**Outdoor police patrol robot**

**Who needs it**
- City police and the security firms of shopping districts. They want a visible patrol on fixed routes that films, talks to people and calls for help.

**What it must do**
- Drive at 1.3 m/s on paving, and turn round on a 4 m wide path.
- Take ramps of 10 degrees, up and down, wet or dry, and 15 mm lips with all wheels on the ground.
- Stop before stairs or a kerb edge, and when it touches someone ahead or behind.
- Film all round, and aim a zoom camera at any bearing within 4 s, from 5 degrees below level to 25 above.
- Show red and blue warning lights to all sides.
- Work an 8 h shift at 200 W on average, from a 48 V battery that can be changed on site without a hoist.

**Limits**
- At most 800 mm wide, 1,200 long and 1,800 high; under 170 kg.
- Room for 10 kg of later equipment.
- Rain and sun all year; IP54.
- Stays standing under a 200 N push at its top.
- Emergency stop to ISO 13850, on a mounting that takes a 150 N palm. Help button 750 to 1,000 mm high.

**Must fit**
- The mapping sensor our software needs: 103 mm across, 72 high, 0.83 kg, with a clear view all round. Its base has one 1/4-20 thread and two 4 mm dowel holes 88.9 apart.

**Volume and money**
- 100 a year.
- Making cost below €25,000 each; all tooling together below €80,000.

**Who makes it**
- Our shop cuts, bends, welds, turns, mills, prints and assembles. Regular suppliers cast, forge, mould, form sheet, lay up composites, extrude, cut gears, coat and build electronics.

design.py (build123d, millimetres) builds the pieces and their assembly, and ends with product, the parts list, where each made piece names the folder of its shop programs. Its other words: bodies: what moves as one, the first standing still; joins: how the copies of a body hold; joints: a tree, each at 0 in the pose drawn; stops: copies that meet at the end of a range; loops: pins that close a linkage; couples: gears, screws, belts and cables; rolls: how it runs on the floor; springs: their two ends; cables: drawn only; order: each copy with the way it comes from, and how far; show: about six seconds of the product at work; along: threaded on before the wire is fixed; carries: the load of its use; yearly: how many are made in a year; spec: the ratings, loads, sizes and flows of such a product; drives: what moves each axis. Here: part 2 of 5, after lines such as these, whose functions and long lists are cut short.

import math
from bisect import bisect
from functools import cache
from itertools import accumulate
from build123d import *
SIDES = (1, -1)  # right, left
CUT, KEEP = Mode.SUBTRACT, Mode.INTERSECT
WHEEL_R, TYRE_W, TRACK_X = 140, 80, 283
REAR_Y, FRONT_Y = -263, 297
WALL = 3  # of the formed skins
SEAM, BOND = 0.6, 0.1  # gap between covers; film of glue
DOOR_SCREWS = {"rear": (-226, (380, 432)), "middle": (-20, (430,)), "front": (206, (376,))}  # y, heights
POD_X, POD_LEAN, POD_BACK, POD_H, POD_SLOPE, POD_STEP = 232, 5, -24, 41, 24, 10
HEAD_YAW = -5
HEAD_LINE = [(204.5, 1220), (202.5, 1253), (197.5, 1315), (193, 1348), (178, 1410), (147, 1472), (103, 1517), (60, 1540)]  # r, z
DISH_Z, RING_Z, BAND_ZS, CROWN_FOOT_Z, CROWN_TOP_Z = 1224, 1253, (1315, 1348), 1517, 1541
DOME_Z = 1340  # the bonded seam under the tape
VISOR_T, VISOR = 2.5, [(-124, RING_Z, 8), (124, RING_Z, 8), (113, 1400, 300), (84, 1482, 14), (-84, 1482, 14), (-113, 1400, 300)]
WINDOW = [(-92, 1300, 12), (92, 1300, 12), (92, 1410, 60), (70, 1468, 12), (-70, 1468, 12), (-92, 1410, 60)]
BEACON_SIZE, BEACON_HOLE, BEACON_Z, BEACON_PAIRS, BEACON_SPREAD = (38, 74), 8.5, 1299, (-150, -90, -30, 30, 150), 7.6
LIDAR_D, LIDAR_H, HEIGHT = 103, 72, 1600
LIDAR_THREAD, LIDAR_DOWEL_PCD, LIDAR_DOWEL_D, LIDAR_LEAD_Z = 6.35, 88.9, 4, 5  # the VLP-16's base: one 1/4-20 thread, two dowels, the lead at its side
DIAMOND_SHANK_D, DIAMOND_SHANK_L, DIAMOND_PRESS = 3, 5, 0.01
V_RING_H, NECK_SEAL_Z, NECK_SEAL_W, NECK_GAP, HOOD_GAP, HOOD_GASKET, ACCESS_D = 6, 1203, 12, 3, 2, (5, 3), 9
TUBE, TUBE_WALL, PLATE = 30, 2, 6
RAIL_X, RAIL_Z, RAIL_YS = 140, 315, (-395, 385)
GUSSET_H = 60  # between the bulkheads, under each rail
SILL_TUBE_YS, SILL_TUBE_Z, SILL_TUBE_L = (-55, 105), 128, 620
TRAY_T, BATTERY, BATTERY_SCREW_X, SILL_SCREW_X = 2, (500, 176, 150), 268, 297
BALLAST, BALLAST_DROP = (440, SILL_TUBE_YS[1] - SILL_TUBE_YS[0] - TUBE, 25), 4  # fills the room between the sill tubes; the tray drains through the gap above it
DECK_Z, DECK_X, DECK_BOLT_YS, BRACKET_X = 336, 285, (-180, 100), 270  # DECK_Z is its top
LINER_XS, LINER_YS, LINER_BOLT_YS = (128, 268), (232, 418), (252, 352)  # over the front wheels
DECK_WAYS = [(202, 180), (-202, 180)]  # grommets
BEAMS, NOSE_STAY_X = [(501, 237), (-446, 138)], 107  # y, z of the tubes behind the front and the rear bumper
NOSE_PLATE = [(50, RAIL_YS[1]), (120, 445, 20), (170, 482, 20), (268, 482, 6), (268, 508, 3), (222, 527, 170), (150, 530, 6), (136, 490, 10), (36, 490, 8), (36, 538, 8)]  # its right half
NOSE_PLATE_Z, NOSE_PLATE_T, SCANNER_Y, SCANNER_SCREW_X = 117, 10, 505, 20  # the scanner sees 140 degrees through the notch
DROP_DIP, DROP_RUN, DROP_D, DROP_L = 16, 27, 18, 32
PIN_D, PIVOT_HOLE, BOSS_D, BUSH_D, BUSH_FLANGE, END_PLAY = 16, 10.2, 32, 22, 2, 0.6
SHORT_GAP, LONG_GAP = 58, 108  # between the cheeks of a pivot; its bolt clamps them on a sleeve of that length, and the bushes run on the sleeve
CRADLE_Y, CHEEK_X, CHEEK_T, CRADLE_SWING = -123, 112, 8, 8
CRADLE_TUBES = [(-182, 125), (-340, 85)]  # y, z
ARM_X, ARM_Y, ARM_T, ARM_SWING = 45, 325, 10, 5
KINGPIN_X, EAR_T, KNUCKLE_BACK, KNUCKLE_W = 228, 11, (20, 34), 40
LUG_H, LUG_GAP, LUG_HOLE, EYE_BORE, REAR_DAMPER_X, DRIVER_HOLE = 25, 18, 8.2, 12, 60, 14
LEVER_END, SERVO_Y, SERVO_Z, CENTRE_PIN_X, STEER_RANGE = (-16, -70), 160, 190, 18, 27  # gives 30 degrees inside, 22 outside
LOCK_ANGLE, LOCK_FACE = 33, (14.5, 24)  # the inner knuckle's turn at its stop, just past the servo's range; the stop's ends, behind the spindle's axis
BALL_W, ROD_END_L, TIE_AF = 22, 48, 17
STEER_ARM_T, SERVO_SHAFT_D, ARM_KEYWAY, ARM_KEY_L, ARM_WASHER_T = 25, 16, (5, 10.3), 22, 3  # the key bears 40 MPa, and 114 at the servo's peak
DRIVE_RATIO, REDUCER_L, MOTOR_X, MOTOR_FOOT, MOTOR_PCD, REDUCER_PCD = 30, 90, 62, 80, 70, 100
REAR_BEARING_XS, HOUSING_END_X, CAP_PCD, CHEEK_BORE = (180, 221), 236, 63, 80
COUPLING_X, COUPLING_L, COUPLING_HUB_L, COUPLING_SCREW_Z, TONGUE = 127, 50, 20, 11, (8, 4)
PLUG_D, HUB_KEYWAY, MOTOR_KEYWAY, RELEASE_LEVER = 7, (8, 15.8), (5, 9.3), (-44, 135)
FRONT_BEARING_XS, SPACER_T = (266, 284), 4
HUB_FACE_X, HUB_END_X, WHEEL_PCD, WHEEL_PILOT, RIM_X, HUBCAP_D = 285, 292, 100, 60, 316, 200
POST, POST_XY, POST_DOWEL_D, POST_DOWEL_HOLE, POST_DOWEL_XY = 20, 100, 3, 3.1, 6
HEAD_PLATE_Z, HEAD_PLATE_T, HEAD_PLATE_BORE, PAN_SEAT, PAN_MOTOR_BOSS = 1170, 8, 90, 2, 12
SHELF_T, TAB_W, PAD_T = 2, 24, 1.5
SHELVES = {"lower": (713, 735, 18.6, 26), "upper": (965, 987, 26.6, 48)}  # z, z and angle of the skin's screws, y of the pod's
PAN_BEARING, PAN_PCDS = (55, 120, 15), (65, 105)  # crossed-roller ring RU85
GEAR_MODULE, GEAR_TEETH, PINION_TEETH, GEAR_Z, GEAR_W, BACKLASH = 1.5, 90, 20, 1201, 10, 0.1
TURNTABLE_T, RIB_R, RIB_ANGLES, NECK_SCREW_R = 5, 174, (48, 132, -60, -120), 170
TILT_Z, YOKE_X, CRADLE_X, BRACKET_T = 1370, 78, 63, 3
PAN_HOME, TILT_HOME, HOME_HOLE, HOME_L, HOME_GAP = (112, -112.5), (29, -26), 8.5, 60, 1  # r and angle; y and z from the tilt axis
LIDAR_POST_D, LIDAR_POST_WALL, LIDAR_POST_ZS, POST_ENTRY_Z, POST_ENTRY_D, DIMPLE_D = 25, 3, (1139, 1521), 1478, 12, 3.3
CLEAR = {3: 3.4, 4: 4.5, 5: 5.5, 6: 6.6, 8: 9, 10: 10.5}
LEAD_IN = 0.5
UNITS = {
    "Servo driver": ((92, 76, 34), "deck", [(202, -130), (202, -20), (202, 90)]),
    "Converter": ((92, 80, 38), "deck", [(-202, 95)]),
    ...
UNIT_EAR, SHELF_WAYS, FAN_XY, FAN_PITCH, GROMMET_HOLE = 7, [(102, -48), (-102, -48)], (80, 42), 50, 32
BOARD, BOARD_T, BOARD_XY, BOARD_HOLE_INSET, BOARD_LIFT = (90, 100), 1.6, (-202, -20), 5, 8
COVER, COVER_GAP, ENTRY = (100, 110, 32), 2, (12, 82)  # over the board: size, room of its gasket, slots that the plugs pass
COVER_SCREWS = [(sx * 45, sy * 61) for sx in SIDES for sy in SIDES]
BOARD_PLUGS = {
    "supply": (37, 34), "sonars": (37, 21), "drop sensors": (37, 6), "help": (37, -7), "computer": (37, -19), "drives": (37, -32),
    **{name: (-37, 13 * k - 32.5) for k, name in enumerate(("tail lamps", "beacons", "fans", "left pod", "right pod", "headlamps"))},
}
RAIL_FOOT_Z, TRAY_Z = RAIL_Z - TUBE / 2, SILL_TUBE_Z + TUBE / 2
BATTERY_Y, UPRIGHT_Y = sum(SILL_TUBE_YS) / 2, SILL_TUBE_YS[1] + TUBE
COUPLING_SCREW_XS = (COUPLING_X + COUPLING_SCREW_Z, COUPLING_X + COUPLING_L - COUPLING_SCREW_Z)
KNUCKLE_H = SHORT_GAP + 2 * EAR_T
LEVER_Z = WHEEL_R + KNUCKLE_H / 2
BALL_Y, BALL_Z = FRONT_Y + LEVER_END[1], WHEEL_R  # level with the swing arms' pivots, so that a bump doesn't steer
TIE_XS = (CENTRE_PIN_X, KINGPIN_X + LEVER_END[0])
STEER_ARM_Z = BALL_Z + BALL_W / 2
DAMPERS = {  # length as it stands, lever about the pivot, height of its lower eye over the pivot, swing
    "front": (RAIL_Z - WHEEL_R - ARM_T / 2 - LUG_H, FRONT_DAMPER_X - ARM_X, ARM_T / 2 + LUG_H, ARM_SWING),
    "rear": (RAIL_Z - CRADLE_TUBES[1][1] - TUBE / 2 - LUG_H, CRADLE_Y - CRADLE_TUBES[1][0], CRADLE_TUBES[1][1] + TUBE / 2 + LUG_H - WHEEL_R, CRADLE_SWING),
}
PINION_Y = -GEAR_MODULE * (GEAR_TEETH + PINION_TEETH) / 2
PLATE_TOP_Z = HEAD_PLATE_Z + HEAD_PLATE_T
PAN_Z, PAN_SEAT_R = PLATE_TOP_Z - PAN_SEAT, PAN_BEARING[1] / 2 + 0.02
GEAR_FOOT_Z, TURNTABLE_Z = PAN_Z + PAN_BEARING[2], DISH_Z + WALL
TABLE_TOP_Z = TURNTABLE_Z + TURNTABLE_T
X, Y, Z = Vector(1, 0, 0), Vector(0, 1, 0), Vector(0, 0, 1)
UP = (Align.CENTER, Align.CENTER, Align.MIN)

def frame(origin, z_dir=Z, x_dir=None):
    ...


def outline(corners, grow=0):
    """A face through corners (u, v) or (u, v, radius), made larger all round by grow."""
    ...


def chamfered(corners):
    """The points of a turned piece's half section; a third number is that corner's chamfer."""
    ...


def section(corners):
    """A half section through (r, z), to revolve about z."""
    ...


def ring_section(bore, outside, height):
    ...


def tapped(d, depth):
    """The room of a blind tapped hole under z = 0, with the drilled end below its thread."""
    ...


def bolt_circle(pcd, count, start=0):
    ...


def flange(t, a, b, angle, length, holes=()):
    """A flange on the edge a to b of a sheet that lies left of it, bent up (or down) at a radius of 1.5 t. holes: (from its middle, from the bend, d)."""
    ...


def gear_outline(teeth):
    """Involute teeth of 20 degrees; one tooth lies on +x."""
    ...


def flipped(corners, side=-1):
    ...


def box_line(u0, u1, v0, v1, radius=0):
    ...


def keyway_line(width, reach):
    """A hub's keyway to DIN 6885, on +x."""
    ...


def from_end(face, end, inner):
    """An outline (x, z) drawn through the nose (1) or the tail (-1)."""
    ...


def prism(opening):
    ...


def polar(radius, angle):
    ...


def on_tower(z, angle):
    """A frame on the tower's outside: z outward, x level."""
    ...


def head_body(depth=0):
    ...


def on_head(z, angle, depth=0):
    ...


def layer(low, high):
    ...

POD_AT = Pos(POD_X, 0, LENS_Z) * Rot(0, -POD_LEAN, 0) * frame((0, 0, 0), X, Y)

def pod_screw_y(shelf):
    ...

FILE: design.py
# ---------------------------------------------------------------- covers of the head

NECK, DISH = (189, PLATE_TOP_Z + BOND, DISH_Z - NECK_GAP, 160), (200.5, DISH_Z, RING_Z - HOOD_GAP, 150)  # radius at the floor, floor, rim, radius of the hole
ACCESS_ANGLES = [a + HEAD_YAW for a in RIB_ANGLES]


def cup_radius(size, z):
    return size[0] + (z - size[1]) * math.tan(math.radians(3))


def cup(size, depth=0, past=0):
    """A formed cup with 3 degrees of draft."""
    radius, floor, rim, _ = size
    top = radius - depth + (rim + past - floor) * math.tan(math.radians(3))
    corners = [(0, floor + depth), (radius - depth + depth * math.tan(math.radians(3)), floor + depth, 6 - depth), (top, rim + past), (0, rim + past)]
    return Solid.revolve(Plane.XZ * outline(corners), 360, Axis.Z)


def make_neck_ring():
    with BuildPart() as neck:
        add(cup(NECK))
        add(cup(NECK, WALL, 1), mode=CUT)
        with Locations((0, 0, PLATE_TOP_Z)):
            Hole(NECK[3])
            with PolarLocations(NECK_SCREW_R, 4):
                Hole(CLEAR[4] / 2)
            with Locations(*[polar(RIB_R, a) for a in ACCESS_ANGLES]):  # a key reaches the hood's screws here
                Hole(ACCESS_D / 2)
    return neck.part


def make_head_dish():
    """Its rim stays inside the lamp ring's, so that the hood's run-off drips past it."""
    with BuildPart() as dish:
        add(cup(DISH))
        add(cup(DISH, WALL, 1), mode=CUT)
        with Locations((0, 0, DISH_Z)):
            Hole(DISH[3])
            with Locations(*[polar(RIB_R, a) for a in RIB_ANGLES]):
                Hole(CLEAR[4] / 2)
    return dish.part


def beacon_places(turn):
    return [on_head(BEACON_Z, pair + turn * BEACON_SPREAD) for pair in BEACON_PAIRS]


def head_window():
    return from_end(outline(WINDOW), 1, 60)


def make_lamp_ring():
    with BuildPart() as carrier:
        add(head_body())
        add(layer(RING_Z, DOME_Z - 2 * BOND), mode=KEEP)
        add([head_body(WALL), prism(head_window())], mode=CUT)
        with Locations(*beacon_places(-1), *beacon_places(1)):
            Cylinder(BEACON_HOLE / 2, 20, mode=CUT)
    return carrier.part


def make_dome():
    with BuildPart() as dome:
        add(head_body())
        add(layer(DOME_Z, CROWN_FOOT_Z - BOND), mode=KEEP)
        add([head_body(WALL), prism(head_window())], mode=CUT)
    return dome.part


def make_visor():
    with BuildPart() as visor:
        add(head_body(-VISOR_T - BOND))
        add(prism(from_end(outline(VISOR), 1, 60)), mode=KEEP)
        add(head_body(-BOND), mode=CUT)
    return visor.part


def make_reflective_band():
    with BuildPart() as band:
        add(head_body(-0.35))
        add(layer(*BAND_ZS), mode=KEEP)
        add([head_body(-0.05), prism(from_end(outline(VISOR, SEAM), 1, 60))], mode=CUT)
    return band.part


def make_crown():
    """The lip of the lidar's V-ring runs on its top, from where rain runs off outward; the lidar's lead passes under it."""
    bore, rim, high = LIDAR_D / 2 + 1.5, HEAD_LINE[-2][0], CROWN_TOP_Z - CROWN_FOOT_Z
    with BuildPart() as crown:
        with BuildSketch(Plane.XZ):
            with BuildLine():
                Polyline((bore + 10, high), (bore, high), (bore, high - 2.5), (bore + 10, high - 2.5), (rim - 11, 5), (rim - 11, -4), (rim - 6, -4), (rim - 6, 0), (rim + 1, 0), (rim + 1, 1))
                RadiusArc((rim + 1, 1), (bore + 10, high), -160)
            make_face()
        revolve()
    return crown.part


@cache
def make_head_rib():
    """Bonded into lamp ring and dome; it stands on the turntable"""
    with BuildPart() as rib:
        with BuildSketch(Plane.XZ):
            Polygon((RIB_R - 8, TABLE_TOP_Z), (196, TABLE_TOP_Z), (196, RING_Z + 2), (210, RING_Z + 2), (210, 1400), (170, 1400), (184, 1320), (184, 1270), (RIB_R - 8, TABLE_TOP_Z + 14))
        extrude(amount=7, both=True)
        add(head_body(WALL + BOND).rotate(Axis.Z, 180), mode=KEEP)
        with Locations((RIB_R, 0, TABLE_TOP_Z)):
            Cylinder(5 / 2, 10, align=UP, mode=CUT)
    return rib.part


# ---------------------------------------------------------------- frame

def tube(length, holes=()):
    """Square tube along x, about its middle. holes: (x, d, the way that the wall faces)."""
    with BuildPart() as bar:
        with BuildSketch(Plane.YZ):
            RectangleRounded(TUBE, TUBE, 3)
            RectangleRounded(TUBE - 2 * TUBE_WALL, TUBE - 2 * TUBE_WALL, 3 - TUBE_WALL, mode=CUT)
        extrude(amount=length / 2, both=True)
        for x, d, wall in holes:
            with Locations(frame(X * x + wall * (TUBE / 2), wall)):
                Cylinder(d / 2, 3 * TUBE_WALL, mode=CUT)
    return bar.part


def plate(corners, thickness, holes=()):
    """A flat piece on z = 0. holes: (x, y, d)."""
    with BuildPart() as flat:
        extrude(outline(corners), amount=thickness)
        for x, y, d in holes:
            with Locations((x, y)):
                Hole(d / 2)
    return flat.part


def turned(corners):
    with BuildPart() as piece:
        revolve(section(corners))
    return piece.part


@cache
def make_rail():
    """The rear damper's upper bolt goes in through its flanks."""
    holes = [(y, d, Z) for d, ys in ((11, DECK_BOLT_YS), (9, LINER_BOLT_YS)) for y in ys] + [(CRADLE_TUBES[1][0], DRIVER_HOLE, Y * side) for side in SIDES]
    return tube(RAIL_YS[1] - RAIL_YS[0], [(y - sum(RAIL_YS) / 2, d, wall) for y, d, wall in holes])


@cache
def make_cross_tube():
    return tube(2 * RAIL_X - TUBE)


@cache
def make_sill_tube():
    return tube(SILL_TUBE_L, [hole for side in SIDES for hole in ((side * BATTERY_SCREW_X, 9, Z), (side * SILL_SCREW_X, 9, -Z))])


@cache
def make_upright():
    return tube(RAIL_FOOT_Z - SILL_TUBE_Z + TUBE / 2)


@cache
def make_hanger():
    """Origin on the cradle's pivot, x forward, y up."""
    reach, top = SILL_TUBE_YS[0] - TUBE / 2 - CRADLE_Y, RAIL_FOOT_Z - WHEEL_R
    return plate([(-24, -24, 20), (reach, -24), (reach, 0), (12, top), (-12, top), (-24, 24, 20)], PLATE, [(0, 0, PIVOT_HOLE)])


@cache
def make_bulkhead():
    """Origin between the swing arms' pivots, y up."""
    half, top = RAIL_X + 12, RAIL_FOOT_Z - WHEEL_R
    with BuildPart() as wall:
        extrude(outline([(-ARM_X - 22, -24, 16), (ARM_X + 22, -24, 16), (half, top - 24, 16), (half, top), (-half, top), (-half, top - 24, 16)]), amount=PLATE)
        extrude(outline([(-62, 70, 10), (62, 70, 10), (96, top - 28, 10), (-96, top - 28, 10)]), amount=PLATE, mode=CUT)
        with GridLocations(2 * ARM_X, 0, 2, 1):
            Hole(PIVOT_HOLE / 2)
    return wall.part


@cache
def make_gusset():
    """It ties both bulkheads to a rail's inner wall, and takes the front wheels' thrust. Origin under the rail, x forward, y up."""
    return plate(box_line(-LONG_GAP / 2, LONG_GAP / 2, -GUSSET_H, 0), PLATE)


@cache
def make_lug():
    return plate([(-12, -LUG_H), (12, -LUG_H), (12, 12, 12), (-12, 12, 12)], PLATE, [(0, 0, LUG_HOLE)])


def make_servo_plate():
    half, back = RAIL_X - TUBE / 2, UPRIGHT_Y - SERVO_Y - 12
    return plate([(-half, back), (half, back), (half, back + 24), (36, 40, 20), (-36, 40, 20), (-half, back + 24)], PLATE,
                 [(0, 0, 35.2), *[(*spot, CLEAR[5]) for spot in bolt_circle(54, 4, 45)]])


TRAY_Y = BATTERY[1] / 2 - 1
TRAY_FLANGES = [((side * 230, side * TRAY_Y), (-side * 230, side * TRAY_Y), 90, 14) for side in SIDES]


def make_battery_tray():
    with BuildPart() as tray:
        Box(460, 2 * TRAY_Y, TRAY_T, align=UP)
        with GridLocations(300, 0, 2, 1):
            Hole(5)
        add([flange(TRAY_T, *bend) for bend in TRAY_FLANGES])
    return tray.part


def make_ballast():
    """It brings the unladen robot to 140 kg, so that a push at its top doesn't tip it."""
    length, width, height = BALLAST
    return plate(box_line(-length / 2, length / 2, -width / 2, width / 2), height)


LINER_HALF = (LINER_XS[1] - LINER_XS[0]) / 2
LINER_FLANGES = [((LINER_HALF, LINER_YS[1]), (-LINER_HALF, LINER_YS[1]), -72, 205)]


@cache
def make_wheel_liner():
    """With holes along both edges, it fits either side."""
    with BuildPart() as liner:
        extrude(outline(box_line(-LINER_HALF, LINER_HALF, *LINER_YS)), amount=SHELF_T)
        with Locations(*[(side * (sum(LINER_XS) / 2 - RAIL_X), y) for side in SIDES for y in LINER_BOLT_YS]):
            Hole(CLEAR[6] / 2)
        add([flange(SHELF_T, *bend) for bend in LINER_FLANGES])
    return liner.part


SCANNER_SCREWS = [(side * SCANNER_SCREW_X, SCANNER_Y) for side in SIDES]
SENSOR_TAB_FLANGES = [((-15, 0), (15, 0), DROP_DIP - 90, DROP_RUN + 14, [(0, DROP_RUN, DROP_D + 0.3)])]


def nose_plate_line(grow=0):
    return outline(NOSE_PLATE + flipped(NOSE_PLATE)[::-1], grow)


def make_nose_plate():
    """It backs the bumper's wings and carries the scanner."""
    with BuildPart() as flat:
        extrude(nose_plate_line(), amount=NOSE_PLATE_T)
        with Locations(*SCANNER_SCREWS):
            Hole(CLEAR[4] / 2)
    return flat.part


@cache
def make_nose_stay():
    """From the bulkhead to the front beam and the nose plate; x forward, y up."""
    (y, z), back, foot = BEAMS[0], RAIL_YS[1], NOSE_PLATE_Z + NOSE_PLATE_T
    front = y - TUBE / 2
    return plate([(back, RAIL_FOOT_Z - 2), (back, 205), (front - 36, foot), (front, foot), (front, z + TUBE / 2), (back + 30, RAIL_FOOT_Z - 2, 20)], PLATE)


@cache
def make_tail_stay():
    """From a rail to the end of the rear beam; x forward, y up."""
    (y, z), back = BEAMS[1], RAIL_YS[0]
    return plate([(back + 90, RAIL_FOOT_Z), (back, RAIL_FOOT_Z), (y - TUBE / 2, z + TUBE, 20), (y - TUBE / 2, z - TUBE / 2), (y + TUBE / 2 + 5, z - TUBE / 2, 5)], PLATE)


@cache
def make_sensor_tab():
    """It aims a drop sensor along y and down."""
    with BuildPart() as holder:
        extrude(outline([(-15, 0), (15, 0), (15, 40, 5), (-15, 40, 5)]), amount=BRACKET_T)
        add([flange(BRACKET_T, *bend) for bend in SENSOR_TAB_FLANGES])
    return holder.part


def unit_screws(level):
    return [(x, y + side * (size[1] / 2 + UNIT_EAR)) for size, on, spots in UNITS.values() if on == level for x, y in spots for side in SIDES]


POSTS = [(sx * POST_XY, sy * POST_XY) for sy in SIDES for sx in SIDES]
POST_DOWELS = [(x + POST_DOWEL_XY, y + POST_DOWEL_XY) for x, y in POSTS]
BOARD_HOLES = [(sx * (BOARD[0] / 2 - BOARD_HOLE_INSET), sy * (BOARD[1] / 2 - BOARD_HOLE_INSET)) for sx in SIDES for sy in SIDES]


def make_deck():
    half = [(108, -190, 12), (108, -250, 10), (DECK_X, -250, 15), (DECK_X, 228, 15)]
    holes = [(0, SERVO_Y, 84), *[(*spot, GROMMET_HOLE) for spot in DECK_WAYS], *[(*spot, CLEAR[8]) for spot in POSTS]]
    holes += [(*spot, POST_DOWEL_HOLE) for spot in POST_DOWELS]
    holes += [(side * RAIL_X, y, CLEAR[8]) for side in SIDES for y in DECK_BOLT_YS]
    holes += [(side * BRACKET_X, y, CLEAR[6]) for side in SIDES for y, _ in DOOR_SCREWS.values()]
    holes += [(*spot, 4) for spot in unit_screws("deck")] + [(BOARD_XY[0] + x, BOARD_XY[1] + y, d) for d, spots in ((3, BOARD_HOLES), (4, COVER_SCREWS)) for x, y in spots]
    return plate(half + flipped(half)[::-1], PLATE, holes)


# ---------------------------------------------------------------- rear cradle and axles

def boss_section(gap):
    half = (gap - END_PLAY) / 2 - BUSH_FLANGE
    return [(BUSH_D / 2, -half, 0.5), (BOSS_D / 2, -half, 0.5), (BOSS_D / 2, half, 0.5), (BUSH_D / 2, half, 0.5)]


@cache
def make_boss(gap):
    return turned(boss_section(gap))


@cache
def make_cradle_tube():
    return tube(2 * CHEEK_X)


@cache
def make_cheek():
    """Origin on the rear axle, x forward, y up. Its bore centres the reducer from inside and the axle housing from outside; the damper's lower bolt goes in through it."""
    pivot, (_, lever, rise, _) = CRADLE_Y - REAR_Y, DAMPERS["rear"]
    corners = [(-100, -76, 8), (-40, -76, 20), (pivot + 25, -25, 22), (pivot + 25, 25, 22), (20, 66, 60), (-52, 62, 40), (-100, -4, 20)]
    holes = [(0, 0, CHEEK_BORE), (pivot, 0, BOSS_D + 0.2), (pivot - lever, rise, DRIVER_HOLE)]
    return plate(corners, CHEEK_T, holes + [(*spot, CLEAR[6]) for spot in bolt_circle(REDUCER_PCD, 4, 45)])


REAR_SPACER_L = REAR_BEARING_XS[1] - REAR_BEARING_XS[0] - 15
# Half sections (r, z, chamfer); z is the distance from the robot's middle. Seats for bearings 6205 (shaft k5, housing H7) and 6204 (spindle h6, hub N7).
HOUSING = [(23, CHEEK_X + 5, 0.5), (CHEEK_BORE / 2 - 0.03, CHEEK_X + 5, 0.5), (CHEEK_BORE / 2 - 0.03, CHEEK_X + CHEEK_T), (58, CHEEK_X + CHEEK_T, 0.5), (58, CHEEK_X + CHEEK_T + 10, 0.5),
           (37, CHEEK_X + CHEEK_T + 10, 2), (37, HOUSING_END_X, 0.5), (26, HOUSING_END_X, 0.5), (26, REAR_BEARING_XS[0]), (23, REAR_BEARING_XS[0])]
SEAL_CAP = [(22.5, 0, 0.5), (37, 0, 0.5), (37, 8, 0.5), (22.5, 8, 0.5)]
STUB_SHAFT = [(0, 152), (9.99, 152, 0.8), (9.99, 177), (16, 177, 0.5), (16, REAR_BEARING_XS[0]), (12.505, REAR_BEARING_XS[0]), (12.505, HUB_END_X - 2, 0.8),
              (8, HUB_END_X - 2), (8, 320, 1.3), (0, 320)]
KEYS = {"hub": (8, 7, 22, 275, 8.5), "coupling": (6, 6, 22, 164.5, 6.5)}  # DIN 6885: width, height, length; place, floor of its keyway
REAR_HUB = [(12.52, HOUSING_END_X + REAR_SPACER_L, 0.5), (24, HOUSING_END_X + REAR_SPACER_L, 1), (24, HUB_FACE_X - 12, 2), (59, HUB_FACE_X - 12, 0.5), (59, HUB_FACE_X, 0.5),
            (WHEEL_PILOT / 2 - 0.05, HUB_FACE_X), (WHEEL_PILOT / 2 - 0.05, HUB_END_X, 1), (12.52, HUB_END_X, 0.5)]
FRONT_HUB = [(23.49, FRONT_BEARING_XS[0], 0.5), (30, FRONT_BEARING_XS[0], 0.5), (30, HUB_FACE_X - 12), (59, HUB_FACE_X - 12, 0.5), (59, HUB_FACE_X, 0.5),
             (WHEEL_PILOT / 2 - 0.05, HUB_FACE_X), (WHEEL_PILOT / 2 - 0.05, 298, 1), (23.49, 298, 0.5), (23.49, FRONT_BEARING_XS[1]), (20, FRONT_BEARING_XS[1]),
             (20, FRONT_BEARING_XS[1] - SPACER_T), (23.49, FRONT_BEARING_XS[1] - SPACER_T)]
JOURNAL_END_X = FRONT_BEARING_XS[1] + 13  # 1 short of the outer bearing's face: the nut clamps the inner rings, with 2 of thread to spare
SPINDLE = [(0, 244.8), (13, 244.8, 0.5), (13, KINGPIN_X + KNUCKLE_BACK[0]), (9.995, KINGPIN_X + KNUCKLE_BACK[0]), (9.995, JOURNAL_END_X, 0.6), (8, JOURNAL_END_X), (8, 323, 1.3), (0, 323)]
KINGPIN_L = KNUCKLE_H + PLATE + 0.3  # its washer seats on this shoulder, and leaves the clevis unbent
KINGPIN = [(0, -KINGPIN_L - 23), (6, -KINGPIN_L - 23, 1.1), (6, -KINGPIN_L), (PIN_D / 2 - 0.02, -KINGPIN_L, 0.3),
           (PIN_D / 2 - 0.02, 0), (12, 0), (12, 6, 0.6), (0, 6)]
SPACERS = {"inner": ring_section(25.2, 32, REAR_SPACER_L), "outer": ring_section(46, 51.8, REAR_SPACER_L), "front": ring_section(20.2, 27, SPACER_T),
           "nut": [(*corner, 0.3) for corner in ring_section(16.2, 27, SPACER_T)], "tie": [(*corner, 0.3) for corner in ring_section(CLEAR[10], 20, LEVER_Z - BALL_Z - BALL_W / 2)]}


@cache
def make_axle_housing():
    with BuildPart() as housing:
        revolve(section(HOUSING))
        with Locations((0, 0, CHEEK_X)), PolarLocations(REDUCER_PCD / 2, 4, 45):
            Hole(CLEAR[6] / 2)
        with Locations(*[frame((0, 0, z), -X) for z in COUPLING_SCREW_XS]):  # a key reaches the coupling's set screws here
            Cylinder(PLUG_D / 2, 40, align=UP, mode=CUT)
        with Locations((0, 0, HOUSING_END_X)), PolarLocations(CAP_PCD / 2, 4):
            add(tapped(4, 10), mode=CUT)
    return housing.part


@cache
def make_seal_cap():
    with BuildPart() as cap:
        revolve(section(SEAL_CAP))
        with PolarLocations(CAP_PCD / 2, 4):
            Hole(CLEAR[4] / 2)
    return cap.part


def key_plane(which):
    return Plane((KEYS[which][4], 0, KEYS[which][3]), x_dir=Z, z_dir=X)


@cache
def make_stub_shaft():
    with BuildPart() as shaft:
        revolve(section(STUB_SHAFT))
        for which, (width, height, length, _, _) in KEYS.items():
            with BuildSketch(key_plane(which)):
                SlotOverall(length, width)
            extrude(amount=height, mode=CUT)
    return shaft.part


@cache
def make_rear_hub():
    with BuildPart() as hub:
        revolve(section(REAR_HUB))
        with Locations((0, 0, HUB_FACE_X)), PolarLocations(WHEEL_PCD / 2, 4, 45):
            Hole(8 / 2)
        extrude(keyway_line(*HUB_KEYWAY), amount=HUB_END_X, mode=CUT)
    return hub.part


@cache
def make_spacer(which):
    return turned(SPACERS[which])


# ---------------------------------------------------------------- front suspension and steering

@cache
def make_swing_arm():
    """Origin on the kingpin, x outward, y forward. Its rear ear is the steering stop: the knuckle's back lies flat on it at full lock."""
    heel, middle = ARM_X + BOSS_D / 2 - KINGPIN_X, ARM_Y - FRONT_Y
    near, far = LOCK_FACE
    tip, corner, foot = (tuple(Vector(x, -y).rotate(Axis.Z, -LOCK_ANGLE))[:2] for x, y in ((KNUCKLE_BACK[0], far), (KNUCKLE_BACK[0], near), (0, near)))
    with BuildPart() as arm:
        extrude(outline([(heel, middle - 45), (-60, -24, 20), (*tip, 2), corner, foot, (-3, 0), (-3, 22, 3), (-60, 28, 40), (heel, middle + 45)]), amount=ARM_T)
        Hole(BOSS_D / 2 + 0.1)
    return arm.part


LEVER_SCREWS = [(27, 12), (27, -12)]
KNUCKLE_TIP, KNUCKLE_ROOT_R = -17, 6
KNUCKLE_LOCKS = [frame((0, PIN_D / 2, -(SHORT_GAP + EAR_T) / 2), Y), frame((sum(KNUCKLE_BACK) / 2, 10, 0), Y)]  # set screws keep kingpin and spindle from turning


@cache
def make_knuckle():
    """A clevis round the swing arm's boss: origin on the kingpin at axle height, x outward."""
    with BuildPart() as knuckle:
        extrude(outline(box_line(KNUCKLE_TIP, KNUCKLE_BACK[1], -KNUCKLE_W / 2, KNUCKLE_W / 2)), amount=KNUCKLE_H / 2, both=True)
        extrude(Plane.XZ * outline(box_line(-40, KNUCKLE_BACK[0], -SHORT_GAP / 2, SHORT_GAP / 2, KNUCKLE_ROOT_R)), amount=KNUCKLE_W, both=True, mode=CUT)
        with Locations((0, 0, KNUCKLE_H / 2)):
            CounterSinkHole(PIN_D / 2, PIN_D / 2 + LEAD_IN, counter_sink_angle=90)
        with Locations(frame((KNUCKLE_BACK[0], 0, 0), -X)):
            CounterSinkHole(20 / 2, 20 / 2 + LEAD_IN, counter_sink_angle=90)
        with Locations(*[(*spot, KNUCKLE_H / 2) for spot in LEVER_SCREWS]):
            add(tapped(6, 12), mode=CUT)
        with Locations(*KNUCKLE_LOCKS), Locations((0, 0, -2)):
            Cylinder(5 / 2, 20, align=UP, mode=CUT)
    return knuckle.part


@cache
def make_steering_lever():
    x, y = LEVER_END
    corners = [(-17, 21, 10), (x - 13, y - 13, 12), (x + 13, y - 13, 12), (14, -23, 10), (36, -23, 4), (36, 21, 4)]
    return plate(corners, PLATE, [(0, 0, PIN_D + 0.2), (x, y, 10.2), *[(*spot, CLEAR[6]) for spot in LEVER_SCREWS]])


@cache
def make_spindle():
    return turned(SPINDLE)


@cache
def make_kingpin():
    return turned(KINGPIN)


@cache
def make_front_hub():
    with BuildPart() as hub:
        revolve(section(FRONT_HUB))
        with Locations((0, 0, HUB_FACE_X)), PolarLocations(WHEEL_PCD / 2, 4, 45):
            Hole(8 / 2)
    return hub.part


def make_steering_arm():
    """Keyed to the servo's shaft, and drawn against its collar by a screw in the shaft's end."""
    reach = BALL_Y - SERVO_Y
    with BuildPart() as arm:
        extrude(outline([(-19, -19, 12), (19, -19, 12), (19, 25, 20), (34, reach + 13, 10), (-34, reach + 13, 10), (-19, 25, 20)]), amount=STEER_ARM_T)
        with Locations((0, 0, STEER_ARM_T)):
            CounterSinkHole(SERVO_SHAFT_D / 2, SERVO_SHAFT_D / 2 + LEAD_IN, counter_sink_angle=90)
        extrude(keyway_line(*ARM_KEYWAY), amount=STEER_ARM_T, mode=CUT)
        with Locations((0, reach)), GridLocations(2 * CENTRE_PIN_X, 0, 2, 1):
            Hole(10 / 2)
    return arm.part


TIE_GAP = 33  # from a ball's middle to the tie rod's end
TIE_L = TIE_XS[1] - TIE_XS[0] - 2 * TIE_GAP


@cache
def make_tie_rod():
    """Both threads are right-handed: half a turn of a rod end sets the toe by 0.6 degrees."""
    with BuildPart() as rod:
        with BuildSketch():
            RegularPolygon(TIE_AF / 2, 6, major_radius=False)
        extrude(amount=TIE_L)
        with Locations(frame((0, 0, 0), -Z), Pos(0, 0, TIE_L)):
            add(tapped(10, 22), mode=CUT)
    return rod.part


# ---------------------------------------------------------------- mast

SHELF_SCREW_DROP = 17  # from a shelf's underside to the screws in its flanges
POST_DOWEL_DEPTH = 8


@cache
def make_mast_post():
    length = HEAD_PLATE_Z - DECK_Z
    with BuildPart() as post:
        Box(POST, POST, length, align=UP)
        with Locations(frame((0, 0, 0), -Z), Pos(0, 0, length)):
            add(tapped(8, 22), mode=CUT)
        with Locations(*[frame((0, 0, z - SHELF_SCREW_DROP - DECK_Z), Y) for z, *_ in SHELVES.values()]):
            Hole(CLEAR[5] / 2)
        with Locations((POST_DOWEL_XY, POST_DOWEL_XY)):
            Cylinder(POST_DOWEL_D / 2, POST_DOWEL_DEPTH, align=UP, mode=CUT)
    return post.part


def tab(at, z, up, width, holes):
    """The flange of the shelf at z whose outer face lies on that frame, with holes at its height."""
    p, n = at.position, Plane(at).z_dir
    out, lean, radius = Vector(n.X, n.Y, 0).normalized(), math.asin(n.Z), 2.5 * SHELF_T
    rise = p.Z - (z + SHELF_T / 2 + up * 2 * SHELF_T)
    back = (radius - rise * math.sin(lean)) / math.cos(lean)
    run = up * (rise * math.cos(lean) - back * math.sin(lean))
    a, b = (p - out * back + Z.cross(out) * side * width / 2 for side in (-1, 1))
    return (a.X, a.Y), (b.X, b.Y), up * 90 + math.degrees(lean), run + 11, [(s, run, d) for s, d in holes]


def shelf_flanges(shelf):
    """Anticlockwise: on the right a tab for the rear skin, the pod and the front skin, on the left for the front skin, the pod and the rear skin, and after each side a flange for two posts."""
    z, screw_z, angle, pod_y = SHELVES[shelf]
    edge, bends = POST_XY - POST / 2 - 2.5 * SHELF_T, []
    for side, turn in zip(SIDES, (0, 180)):
        skin = [tab(on_tower(screw_z, turn + a) * Pos(0, 0, -WALL - PAD_T), z, 1, TAB_W, [(0, 6.4)]) for a in (-angle, angle)]
        seat = tab(Rot(0, 0, turn) * POD_AT * Pos(0, pod_screw_y(shelf), POD_BACK), z, -1, 2 * pod_y + 18, [(s * pod_y, CLEAR[4]) for s in SIDES])
        reach = side * (POST_XY + POST / 2 + 2)
        bends += [skin[0], seat, skin[1], ((reach, side * edge), (-reach, side * edge), -90, 25, [(s * POST_XY, SHELF_SCREW_DROP - 1.5 * SHELF_T, 6.4) for s in SIDES])]
    return bends


def fan_screws():
    return [(side * FAN_XY[0] + s * FAN_PITCH / 2, FAN_XY[1] + s * FAN_PITCH / 2) for side in SIDES for s in SIDES]


def shelf_nuts(shelf):
    return unit_screws(shelf) + (fan_screws() if shelf == "upper" else [])


def make_shelf(shelf):
    bends, corners = shelf_flanges(shelf), []
    for a, b, *_ in bends:
        inward = Z.cross(Vector(*b) - Vector(*a)).normalized() * 6
        corners += [(a[0] + inward.X, a[1] + inward.Y), a, b, (b[0] + inward.X, b[1] + inward.Y)]
    with BuildPart() as sheet:
        extrude(outline(corners), amount=SHELF_T)
        with Locations(*SHELF_WAYS):
            Hole(GROMMET_HOLE / 2)
        with Locations(*shelf_nuts(shelf)):
            Hole(5.4 / 2)
        if shelf == "upper":
            with Locations((0, FAN_XY[1])), GridLocations(2 * FAN_XY[0], 0, 2, 1):
                Hole(54 / 2)
        add([flange(SHELF_T, *bend) for bend in bends])
    return sheet.part


def make_control_board():
    return plate(box_line(-BOARD[0] / 2, BOARD[0] / 2, -BOARD[1] / 2, BOARD[1] / 2), BOARD_T, [(*spot, 3.2) for spot in BOARD_HOLES])


def cover_line(grow=0):
    return outline(box_line(-COVER[0] / 2, COVER[0] / 2, -COVER[1] / 2, COVER[1] / 2, 4), grow)


def make_cover_gasket(thickness=3):
    with BuildPart() as gasket:
        extrude(cover_line(), amount=thickness)
        extrude(cover_line(-WALL), amount=thickness, mode=CUT)
    return gasket.part


def make_board_cover():
    """It keeps the wheels' spray off the board. Its ears stand on the deck, and its rim squeezes the gasket by a third."""
    with BuildPart() as cover:
        extrude(cover_line(), amount=COVER[2])
        with Locations(*COVER_SCREWS):
            Box(10, 16, 7, align=UP)
            Hole(CLEAR[4] / 2)
        extrude(cover_line(-WALL), amount=COVER[2] - WALL, mode=CUT)
        add(make_cover_gasket(COVER_GAP), mode=CUT)
        with GridLocations(2 * BOARD_PLUGS["supply"][0], 0, 2, 1):
            Box(*ENTRY, COVER[2], align=UP, mode=CUT)
    return cover.part

def make_cable_entry(side):
    """A split rubber strip round one row of leads. The lips that close on each lead aren't drawn"""
    spots = [spot for spot in BOARD_PLUGS.values() if spot[0] * side > 0]
    with BuildPart() as strip:
        with Locations((spots[0][0], 0)):
            Box(ENTRY[0] + 4, ENTRY[1] + 4, WALL, align=UP)
            Box(ENTRY[0] + 0.4, ENTRY[1] + 0.4, 2 * WALL)
        with Locations(*spots):
            Hole(5.2 / 2)
    return strip.part


# ---------------------------------------------------------------- head drives

PAN_MOTOR_SCREWS = [(x, PINION_Y + y) for x, y in bolt_circle(31, 2)]
TILT_MOTOR_SCREWS = [(s * 14, drop) for s in SIDES for drop in (14, -26)]
YOKE_SCREWS, DRIVE_PIN_R, DRIVE_PIN_D = [(s * 29, 16) for s in SIDES], 52, 6
HEAD_WAYS, HEAD_WAY_D = bolt_circle(54, 4, 45), 16  # an RJ45 or M12 plug passes, and a split bush then closes round its lead


def make_head_plate():
    """Its recess centres the pan bearing, its bore the post foot, and a reamed hole the motor: the gears' centres hold to 0.1, and would bind at 0.27."""
    floor, top = HEAD_PLATE_T - PAN_SEAT, HEAD_PLATE_T
    with BuildPart() as disc:
        Cylinder(180, HEAD_PLATE_T, align=UP)
        Hole(HEAD_PLATE_BORE / 2)
        revolve(section([(0, floor), (PAN_SEAT_R, floor), (PAN_SEAT_R, top - LEAD_IN), (PAN_SEAT_R + LEAD_IN, top), (0, top)]), mode=CUT)
        with Locations(*POSTS):
            Hole(CLEAR[8] / 2)
        with PolarLocations(PAN_PCDS[1] / 2, 8):
            Hole(CLEAR[5] / 2)
        with Locations(*bolt_circle(2 * NECK_SCREW_R, 4), *[(x, -y) for x, y in unit_screws("head plate")]):
            Hole(4 / 2)
        with Locations(*[polar(RIB_R + 3, a) for a in ACCESS_ANGLES]):
            Hole(ACCESS_D)
        with Locations((0, PINION_Y)):
            Hole(PAN_MOTOR_BOSS / 2)
        with Locations(*PAN_MOTOR_SCREWS):
            Hole(CLEAR[3] / 2)
        with Locations(polar(*PAN_HOME)):
            Hole(HOME_HOLE / 2)
    return disc.part


GEAR_TIP, PINION_TIP = (GEAR_MODULE * (teeth / 2 + 1) for teeth in (GEAR_TEETH, PINION_TEETH))
GEAR_BORE, GEAR_SPIGOT, SPIGOT_L = 51, PAN_BEARING[0] - 0.02, 4  # one spigot in the bearing, one in the turntable
GEAR_ENDS = (GEAR_FOOT_Z - GEAR_Z, TURNTABLE_Z - GEAR_Z)
PAN_GEAR = [(GEAR_BORE / 2, GEAR_ENDS[0] - SPIGOT_L, 0.5), (GEAR_SPIGOT / 2, GEAR_ENDS[0] - SPIGOT_L, 0.5), (GEAR_SPIGOT / 2, GEAR_ENDS[0]), (39, GEAR_ENDS[0], 0.5), (39, 0),
            (GEAR_TIP, 0), (GEAR_TIP, GEAR_W), (42, GEAR_W), (42, GEAR_ENDS[1], 0.5),
            (GEAR_SPIGOT / 2, GEAR_ENDS[1]), (GEAR_SPIGOT / 2, GEAR_ENDS[1] + SPIGOT_L, 0.5), (GEAR_BORE / 2, GEAR_ENDS[1] + SPIGOT_L, 0.5)]
PINION = [(4, -14, 0.4), (10, -14, 0.5), (10, 0), (PINION_TIP, 0), (PINION_TIP, GEAR_W), (4, GEAR_W, 0.4)]
POST_FOOT = [(9.5, -34), (18, -34, 0.5), (18, -6), (59, -6, 0.5), (59, 0, 0.5), (HEAD_PLATE_BORE / 2 - 0.02, 0), (HEAD_PLATE_BORE / 2 - 0.02, 3, 0.5), (LIDAR_POST_D / 2 + 0.05, 3, 1),
             (LIDAR_POST_D / 2 + 0.05, LIDAR_POST_ZS[0] - HEAD_PLATE_Z), (9.5, LIDAR_POST_ZS[0] - HEAD_PLATE_Z)]
LIDAR_SEAT = [(LIDAR_POST_D / 2 + 0.05, -32, 1), (20, -32, 0.5), (20, -6), (50, -6, 0.5), (50, 0, 0.5), (6.5, 0),
              (6.5, LIDAR_POST_ZS[1] - HEIGHT + LIDAR_H), (LIDAR_POST_D / 2 + 0.05, LIDAR_POST_ZS[1] - HEIGHT + LIDAR_H)]
TRUNNION = [(4, 0, 0.4), (15, 0, 0.5), (15, 12, 0.5), (4, 12, 0.4)]
SOCKET_SCREW_Z = -20
POST_SCREW_ZS = [z + SOCKET_SCREW_Z for z in (HEAD_PLATE_Z, HEIGHT - LIDAR_H)]


def set_screw_hole(d, z):
    return Solid.make_cylinder(d / 2, 22, Plane((0, 0, z), z_dir=Y))


def make_pan_gear():
    with BuildPart() as gear:
        extrude(gear_outline(GEAR_TEETH), amount=GEAR_W, dir=Z)
        Hole(45)
        revolve(section([(min(c[0], 50), *c[1:]) for c in PAN_GEAR]))
        with PolarLocations(PAN_PCDS[0] / 2, 4, 45):
            Hole(CLEAR[5] / 2)
    return gear.part


def make_pinion():
    with BuildPart() as pinion:
        extrude(gear_outline(PINION_TEETH), amount=GEAR_W, dir=Z)
        Hole(8)
        revolve(section([(min(c[0], 12), *c[1:]) for c in PINION]))
        add(set_screw_hole(4, -7), mode=CUT)
    return pinion.part


def make_turntable():
    with BuildPart() as disc:
        Cylinder(RIB_R + 11, TURNTABLE_T, align=UP)
        Hole(PAN_BEARING[0] / 2 + 0.1)
        with PolarLocations(PAN_PCDS[0] / 2, 4, 45):
            Hole(CLEAR[5] / 2)
        with Locations(*[polar(RIB_R, a) for a in RIB_ANGLES]):
            Hole(CLEAR[4] / 2)
        with Locations(*[(side * (YOKE_X + 2.5 * BRACKET_T + out), s) for side in SIDES for s, out in YOKE_SCREWS], *unit_screws("turntable")):
            Hole(4 / 2)
        with Locations((0, DRIVE_PIN_R)):
            Hole(DRIVE_PIN_D / 2)
        with Locations(polar(*PAN_HOME)):
            Hole(5 / 2)
        with Locations(*[polar(112, a) for a in (45, 90, 135, -45, -90, -135)]):
            Hole(32)
    return disc.part


def make_post_foot():
    with BuildPart() as foot:
        revolve(section(POST_FOOT))
        with PolarLocations(PAN_PCDS[1] / 2, 8):
            Hole(CLEAR[5] / 2)
        with Locations(*HEAD_WAYS):
            Hole(HEAD_WAY_D / 2)
        add(set_screw_hole(5, SOCKET_SCREW_Z), mode=CUT)
    return foot.part


def make_lidar_post():
    """A cone point seats in a hole at each end, which gives the lidar its heading."""
    foot, top = LIDAR_POST_ZS
    with BuildPart() as post:
        revolve(section(ring_section(LIDAR_POST_D - 2 * LIDAR_POST_WALL, LIDAR_POST_D, top - foot)))
        add([set_screw_hole(DIMPLE_D, z - foot) for z in POST_SCREW_ZS], mode=CUT)
        with Locations(frame((0, 0, POST_ENTRY_Z - foot), -Y)):
            Cylinder(POST_ENTRY_D / 2, LIDAR_POST_D, align=UP, mode=CUT)
    return post.part


def make_lidar_seat():
    with BuildPart() as seat:
        revolve(section(LIDAR_SEAT))
        for spot, d in zip(bolt_circle(LIDAR_DOWEL_PCD, 2), (LIDAR_DOWEL_D, DIAMOND_SHANK_D)):
            with Locations(spot):
                Hole(d / 2)
        add(set_screw_hole(5, SOCKET_SCREW_Z), mode=CUT)
    return seat.part


YOKE_RISE = TILT_Z - TABLE_TOP_Z - 2.5 * BRACKET_T
YOKE_FLANGES = [((-38, 0), (38, 0), 90, YOKE_RISE + 22, [(0, YOKE_RISE, 12), (TILT_HOME[0], YOKE_RISE + TILT_HOME[1], HOME_HOLE),
                                                       *[(s, YOKE_RISE + drop, CLEAR[3]) for s, drop in TILT_MOTOR_SCREWS]])]
CRADLE_FACE_Y, CRADLE_EDGE = 43, CRADLE_X - 2.5 * BRACKET_T
CRADLE_RUN = CRADLE_FACE_Y - 2.5 * BRACKET_T
CRADLE_FLANGES = [((side * CRADLE_EDGE, -side * 22), (side * CRADLE_EDGE, side * 22), 90, CRADLE_RUN + 16, [(s * 10, CRADLE_RUN, CLEAR[3]) for s in SIDES]) for side in SIDES]
HEAD_CAMERA_X = 27


@cache
def make_yoke():
    with BuildPart() as yoke:
        extrude(outline([(-38, 0), (38, 0), (38, 26, 4), (-38, 26, 4)]), amount=BRACKET_T)
        with Locations(*YOKE_SCREWS):
            Hole(CLEAR[4] / 2)
        add([flange(BRACKET_T, *bend) for bend in YOKE_FLANGES])
    return yoke.part


def make_camera_cradle():
    with BuildPart() as cradle:
        Box(2 * CRADLE_EDGE, 44, BRACKET_T, align=UP)
        with GridLocations(2 * HEAD_CAMERA_X, 30, 2, 2):
            Hole(CLEAR[3] / 2)
        add([flange(BRACKET_T, *bend) for bend in CRADLE_FLANGES])
    return cradle.part


@cache
def make_trunnion():
    with BuildPart() as hub:
        revolve(section(TRUNNION))
        with PolarLocations(10, 2):
            Hole(3 / 2)
        add(set_screw_hole(4, 6), mode=CUT)
    return hub.part


# ---------------------------------------------------------------- standard parts

KEY_AF = {3: 2.5, 4: 3, 5: 4, 6: 5, LIDAR_THREAD: 4.76, 8: 6, 10: 8}
NUT_AF = {8: 13, 10: 16, 12: 18, 16: 24, 18: 24, 22: 27}


def hexagon(across, z):
    return Pos(0, 0, z) * outline(bolt_circle(across / math.cos(math.radians(30)), 6))


@cache
def cap_screw(d, length):
    head = {3: 5.5, 4: 7, 5: 8.5, 6: 10, LIDAR_THREAD: 9.5, 8: 13, 10: 16}[d]
    with BuildPart() as screw:
        revolve(section([(0, -length), (d / 2, -length, 0.1 * d), (d / 2, 0), (head / 2, 0), (head / 2, d, 0.1 * d), (0, d)]))
        extrude(hexagon(KEY_AF[d], d), amount=-0.55 * d, mode=CUT)
    return screw.part


@cache
def button_screw(d, length):
    head, high = {4: 7.6, 5: 9.5, 6: 10.5}[d], 0.55 * d
    with BuildPart() as screw:
        with BuildSketch(Plane.XZ):
            with BuildLine():
                Polyline((0.4 * d, high), (0, high), (0, -length), (0.4 * d, -length), (d / 2, 0.1 * d - length), (d / 2, 0), (head / 2, 0), (head / 2, 0.4))
                RadiusArc((head / 2, 0.4), (0.4 * d, high), -d)
            make_face()
        revolve()
        extrude(hexagon(0.6 * d, high), amount=-0.35 * d, mode=CUT)
    return screw.part


@cache
def set_screw(d, length, point=0.6):
    with BuildPart() as screw:
        revolve(section([(0, -length), (d / 2, -length, point), (d / 2, 0), (0, 0)]))
        extrude(hexagon(d / 2, 0), amount=-2, mode=CUT)
    return screw.part


@cache
def nut(d, high, collar=0):
    with BuildPart() as body:
        extrude(hexagon(NUT_AF[d], 0), amount=high)
        if collar:
            with Locations((0, 0, high)):
                Cone(0.47 * NUT_AF[d], 0.4 * NUT_AF[d], collar, align=UP)
        Hole(d / 2)
    return body.part


def lock_nut(d):
    return nut(d, {8: 6.8, 10: 8.4, 12: 10.8, 16: 14.8}[d], 0.3 * d)


@cache
def ring(bore, outside, height):
    """Washers, inserts, rivet nuts, seals and the like; a negative height hangs under z = 0."""
    return turned(ring_section(bore, outside, height))


@cache
def sleeve(bore, outside, length):
    """Ground 0.04 under the bore that runs on it; about its middle."""
    r, half = outside / 2 - 0.02, length / 2
    return turned([(bore / 2, -half), (r, -half, 0.3), (r, half, 0.3), (bore / 2, half)])


@cache
def flanged(bore, outside, length, rim, thick):
    """Bushes and clinch nuts: the flange stands on z = 0."""
    return turned([(bore / 2, -length), (outside / 2, -length), (outside / 2, 0), (rim / 2, 0), (rim / 2, thick), (bore / 2, thick)])


@cache
def bearing_ring(bore, outside, width, inner):
    seat, play = (bore / 2, 0) if inner else (outside / 2, 0.1)
    split, half = (2 * bore + outside) / 6 + play, width / 4 + play
    return turned([(seat, 0, 0.6), (split, 0), (split, width / 2 - half), (split + 3, width / 2 - half), (split + 3, width / 2 + half), (split, width / 2 + half), (split, width), (seat, width, 0.6)])


@cache
def make_key(which):
    width, height, length, _, _ = KEYS[which]
    with BuildPart() as key:
        with BuildSketch(key_plane(which)):
            SlotOverall(length, width)
        extrude(amount=height)
    return key.part


@cache
def make_grommet(grip):
    r = GROMMET_HOLE / 2
    return turned([(r - 3, -2), (r + 2, -2), (r + 2, 0), (r, 0), (r, grip), (r + 2, grip), (r + 2, grip + 2), (r - 3, grip + 2)])


# ---------------------------------------------------------------- bought units

@cache
def make_tyre():
    half = TYRE_W / 2
    with BuildPart() as tyre:
        side = [(93, 30), (101, 30), (106, half, 8), (WHEEL_R - 2, half, 18)]
        revolve(Plane.XZ * outline([*side, (WHEEL_R, 9), (WHEEL_R, -9), *[(c[0], -c[1], *c[2:]) for c in side[::-1]]]))
        for z in (-15, 0, 15):
            revolve(section(box_line(WHEEL_R - 4, WHEEL_R + 1, z - 1.5, z + 1.5, 0.5)), mode=CUT)
        with Locations((0, 0, half - 8), (0, 0, 8 - half)), PolarLocations(WHEEL_R - 3, 60):
            Box(16, 3.5, 20, mode=CUT)
        with Locations((0, 0, half - 0.5), (0, 0, 0.5 - half)):
            Torus(115, 1.5)
    return tyre.part


@cache
def make_rim():
    edge, disc = RIM_X - TRACK_X, HUB_FACE_X - TRACK_X
    with BuildPart() as rim:
        revolve(section([(WHEEL_PILOT / 2, disc), (90, disc), (90, -edge), (100, -edge), (100, -30), (93, -30), (93, 30), (100, 30), (100, edge), (90, edge),
                         (90, edge - 15.2), (91, edge - 16.2), (91, edge - 21), (90, edge - 21), (90, disc + 5), (WHEEL_PILOT / 2, disc + 5)]))
        with PolarLocations(WHEEL_PCD / 2, 4, 45):
            Hole(CLEAR[8] / 2)
    return rim.part


MOTOR_SEAT = frame((MOTOR_FOOT, 0, MOTOR_X - CHEEK_X), X, Y)  # on the reducer, whose origin is its output face


@cache
def make_reducer():
    with BuildPart() as case:
        extrude(outline(box_line(-45, 45, -45, 45, 6)), amount=-REDUCER_L)
        Cylinder(CHEEK_BORE / 2 - 0.02, 3, align=UP)
        with BuildSketch(Plane(MOTOR_SEAT)):
            RectangleRounded(62, 62, 4)
        extrude(amount=45 - MOTOR_FOOT)
        revolve(section([(0, -66.1), (30.1, -66.1), (30.1, -25), (12.55, -25), (12.55, 3), (0, 3)]), mode=CUT)
        with Locations(MOTOR_SEAT):
            CounterBoreHole(29.1 / 2, 25, 4, depth=54)
            with PolarLocations(MOTOR_PCD / 2, 4, 45):
                Hole(5 / 2, 12)
        with PolarLocations(REDUCER_PCD / 2, 4, 45):
            Hole(6 / 2, 15)
    return case.part


@cache
def make_reducer_output():
    with BuildPart() as shaft:
        revolve(section([(0, -66), (30, -66), (30, -25.1), (12.5, -25.1), (12.5, 15), (9.99, 15), (9.99, 38, 0.8), (0, 38)]))
        with Locations((9.5, 0, 27)):
            Box(6, 6, 18)
    return shaft.part


@cache
def make_reducer_input():
    with BuildPart() as quill:
        revolve(section([(0, -49.8), (14.5, -49.8), (14.5, -3.1), (7, -3.1, 0.5), (7, -31), (0, -31)]))
        extrude(keyway_line(*MOTOR_KEYWAY), amount=-31, mode=CUT)
    return quill.part


@cache
def make_drive_motor():
    """60 square flange with a 50 spigot; brake and encoder stand behind the windings."""
    with BuildPart() as motor:
        extrude(outline(box_line(-30, 30, -30, 30, 4)), amount=8)
        extrude(outline(chamfered(box_line(-30, 30, -30, 30, 18))), amount=122)
        Cylinder(27, 148, align=UP)
        Cylinder(49.96 / 2, 6)
        with Locations((0, 0, 148)):
            Box(26, 16, 10, align=UP)
        with Locations((0, RELEASE_LEVER[0] + 10, RELEASE_LEVER[1])):
            Box(4, 30, 10)
        revolve(section([(0, -3), (7.05, -3), (7.05, 14), (16, 14), (16, 80), (0, 80)]), mode=CUT)
        with PolarLocations(MOTOR_PCD / 2, 4, 45):
            Hole(CLEAR[5] / 2)
    return motor.part


@cache
def make_drive_rotor():
    with BuildPart() as rotor:
        revolve(section([(0, -30), (7, -30, 0.6), (7, 14.1), (15.5, 14.1), (15.5, 79.9), (0, 79.9)]))
        with Locations((6.5, 0, -17)):
            Box(5, 5, 20)
    return rotor.part


COUPLING_SEAT = frame((-20, 0, COUPLING_SCREW_Z), -X)


@cache
def make_coupling():
    """One hub of the Oldham coupling. Its tongue lies at 45 degrees to its keyway, and so square to the other hub's."""
    with BuildPart() as hub:
        revolve(section([(10, 0, 0.5), (20, 0, 1), (20, COUPLING_HUB_L + TONGUE[1]), (13.5, COUPLING_HUB_L + TONGUE[1]), (13.5, COUPLING_HUB_L), (10, COUPLING_HUB_L)]))
        with Locations(Pos(0, 0, COUPLING_HUB_L) * Rot(0, 0, 45)), GridLocations(0, 20 + TONGUE[0], 1, 2):
            Box(44, 20, TONGUE[1], align=UP, mode=CUT)
        extrude(keyway_line(6, 12.8), amount=COUPLING_L, mode=CUT)
        with Locations(COUPLING_SEAT):
            Hole(5 / 2, 12)
    return hub.part


@cache
def make_coupling_slider():
    thick = COUPLING_L - 2 * COUPLING_HUB_L - 0.1
    with BuildPart() as slider:
        Cylinder(20, thick)
        Hole(13.5)
        with Locations(*[Pos(0, 0, -side * thick / 2) * Rot(0, 0, 45 * side) for side in SIDES]):
            Box(44, TONGUE[0] + 0.05, 2 * TONGUE[1], mode=CUT)
    return slider.part


def make_steering_servo():
    with BuildPart() as servo:
        revolve(section([(0, 30), (11.05, 30), (11.05, -4), (17.5, -4), (17.5, 0), (32, 0), (32, 72, 2), (0, 72)]))
        extrude(Pos(0, 0, 72) * outline(box_line(-20, 20, -20, 20, 5)), amount=100)
        with PolarLocations(27, 4, 45):
            Hole(5 / 2, 12)
    return servo.part


SHAFT_END_Z = STEER_ARM_Z + 1 - SERVO_Z


def make_servo_shaft():
    """It ends 1 short of the arm's face, in a centre thread to DIN 332."""
    collar, r = STEER_ARM_Z + STEER_ARM_T - SERVO_Z, SERVO_SHAFT_D / 2 - 0.005
    with BuildPart() as shaft:
        revolve(section([(0, SHAFT_END_Z + 15), (2.5, SHAFT_END_Z + 15), (2.5, SHAFT_END_Z), (r, SHAFT_END_Z, 0.6), (r, collar), (11, collar), (11, 29.9), (0, 29.9)]))
        with Locations((SERVO_SHAFT_D / 2 - 0.5, 0, SHAFT_END_Z + 1)):
            Box(5, 5, ARM_KEY_L, align=UP)
    return shaft.part


def damper_stroke(which, way):
    """How far a damper shortens at the end of the swing: way is 1 in bump, -1 in droop."""
    length, lever, rise, swing = DAMPERS[which]
    eye = Vector(lever, rise).rotate(Axis.Z, way * swing)
    return length - (Vector(lever, rise + length) - eye).length


SPRING_SEAT, SPRING_D, PISTON_T, EYE_W = 26, 42, 8, 17.4


def damper_eye():
    return Solid.revolve(section([(*corner, LEAD_IN) for corner in ring_section(EYE_BORE, 22, EYE_W)]), 360, Axis.Z).moved(frame((-EYE_W / 2, 0, 0), X))


@cache
def make_damper_body(which):
    """Origin in the upper eye, z toward the lower one."""
    end = SPRING_SEAT + damper_stroke(which, 1) - damper_stroke(which, -1) + PISTON_T + (30 if which == "front" else 0)
    top = end - PISTON_T - damper_stroke(which, 1) + damper_stroke(which, -1)
    with BuildPart() as body:
        revolve(section([(0, 8), (7, 8), (7, SPRING_SEAT - 4), (SPRING_D / 2, SPRING_SEAT - 4), (SPRING_D / 2, SPRING_SEAT), (13, SPRING_SEAT), (13, end + 14), (5.05, end + 14), (5.05, end), (10.05, end), (10.05, top), (0, top)]))
        add(damper_eye())
    return body.part


@cache
def make_damper_rod(which):
    """Origin in the lower eye, z toward the upper one."""
    top = DAMPERS[which][0] - SPRING_SEAT - damper_stroke(which, 1) - (30 if which == "front" else 0)
    with BuildPart() as rod:
        revolve(section([(0, 8), (7, 8), (7, SPRING_SEAT - 4), (SPRING_D / 2, SPRING_SEAT - 4), (SPRING_D / 2, SPRING_SEAT), (5, SPRING_SEAT), (5, top - PISTON_T), (10, top - PISTON_T), (10, top), (0, top)]))
        add(damper_eye())
    return rod.part


def make_damper_spring(which):
    return ring(SPRING_D - (10 if which == "front" else 7), SPRING_D, DAMPERS[which][0] - 2 * SPRING_SEAT)
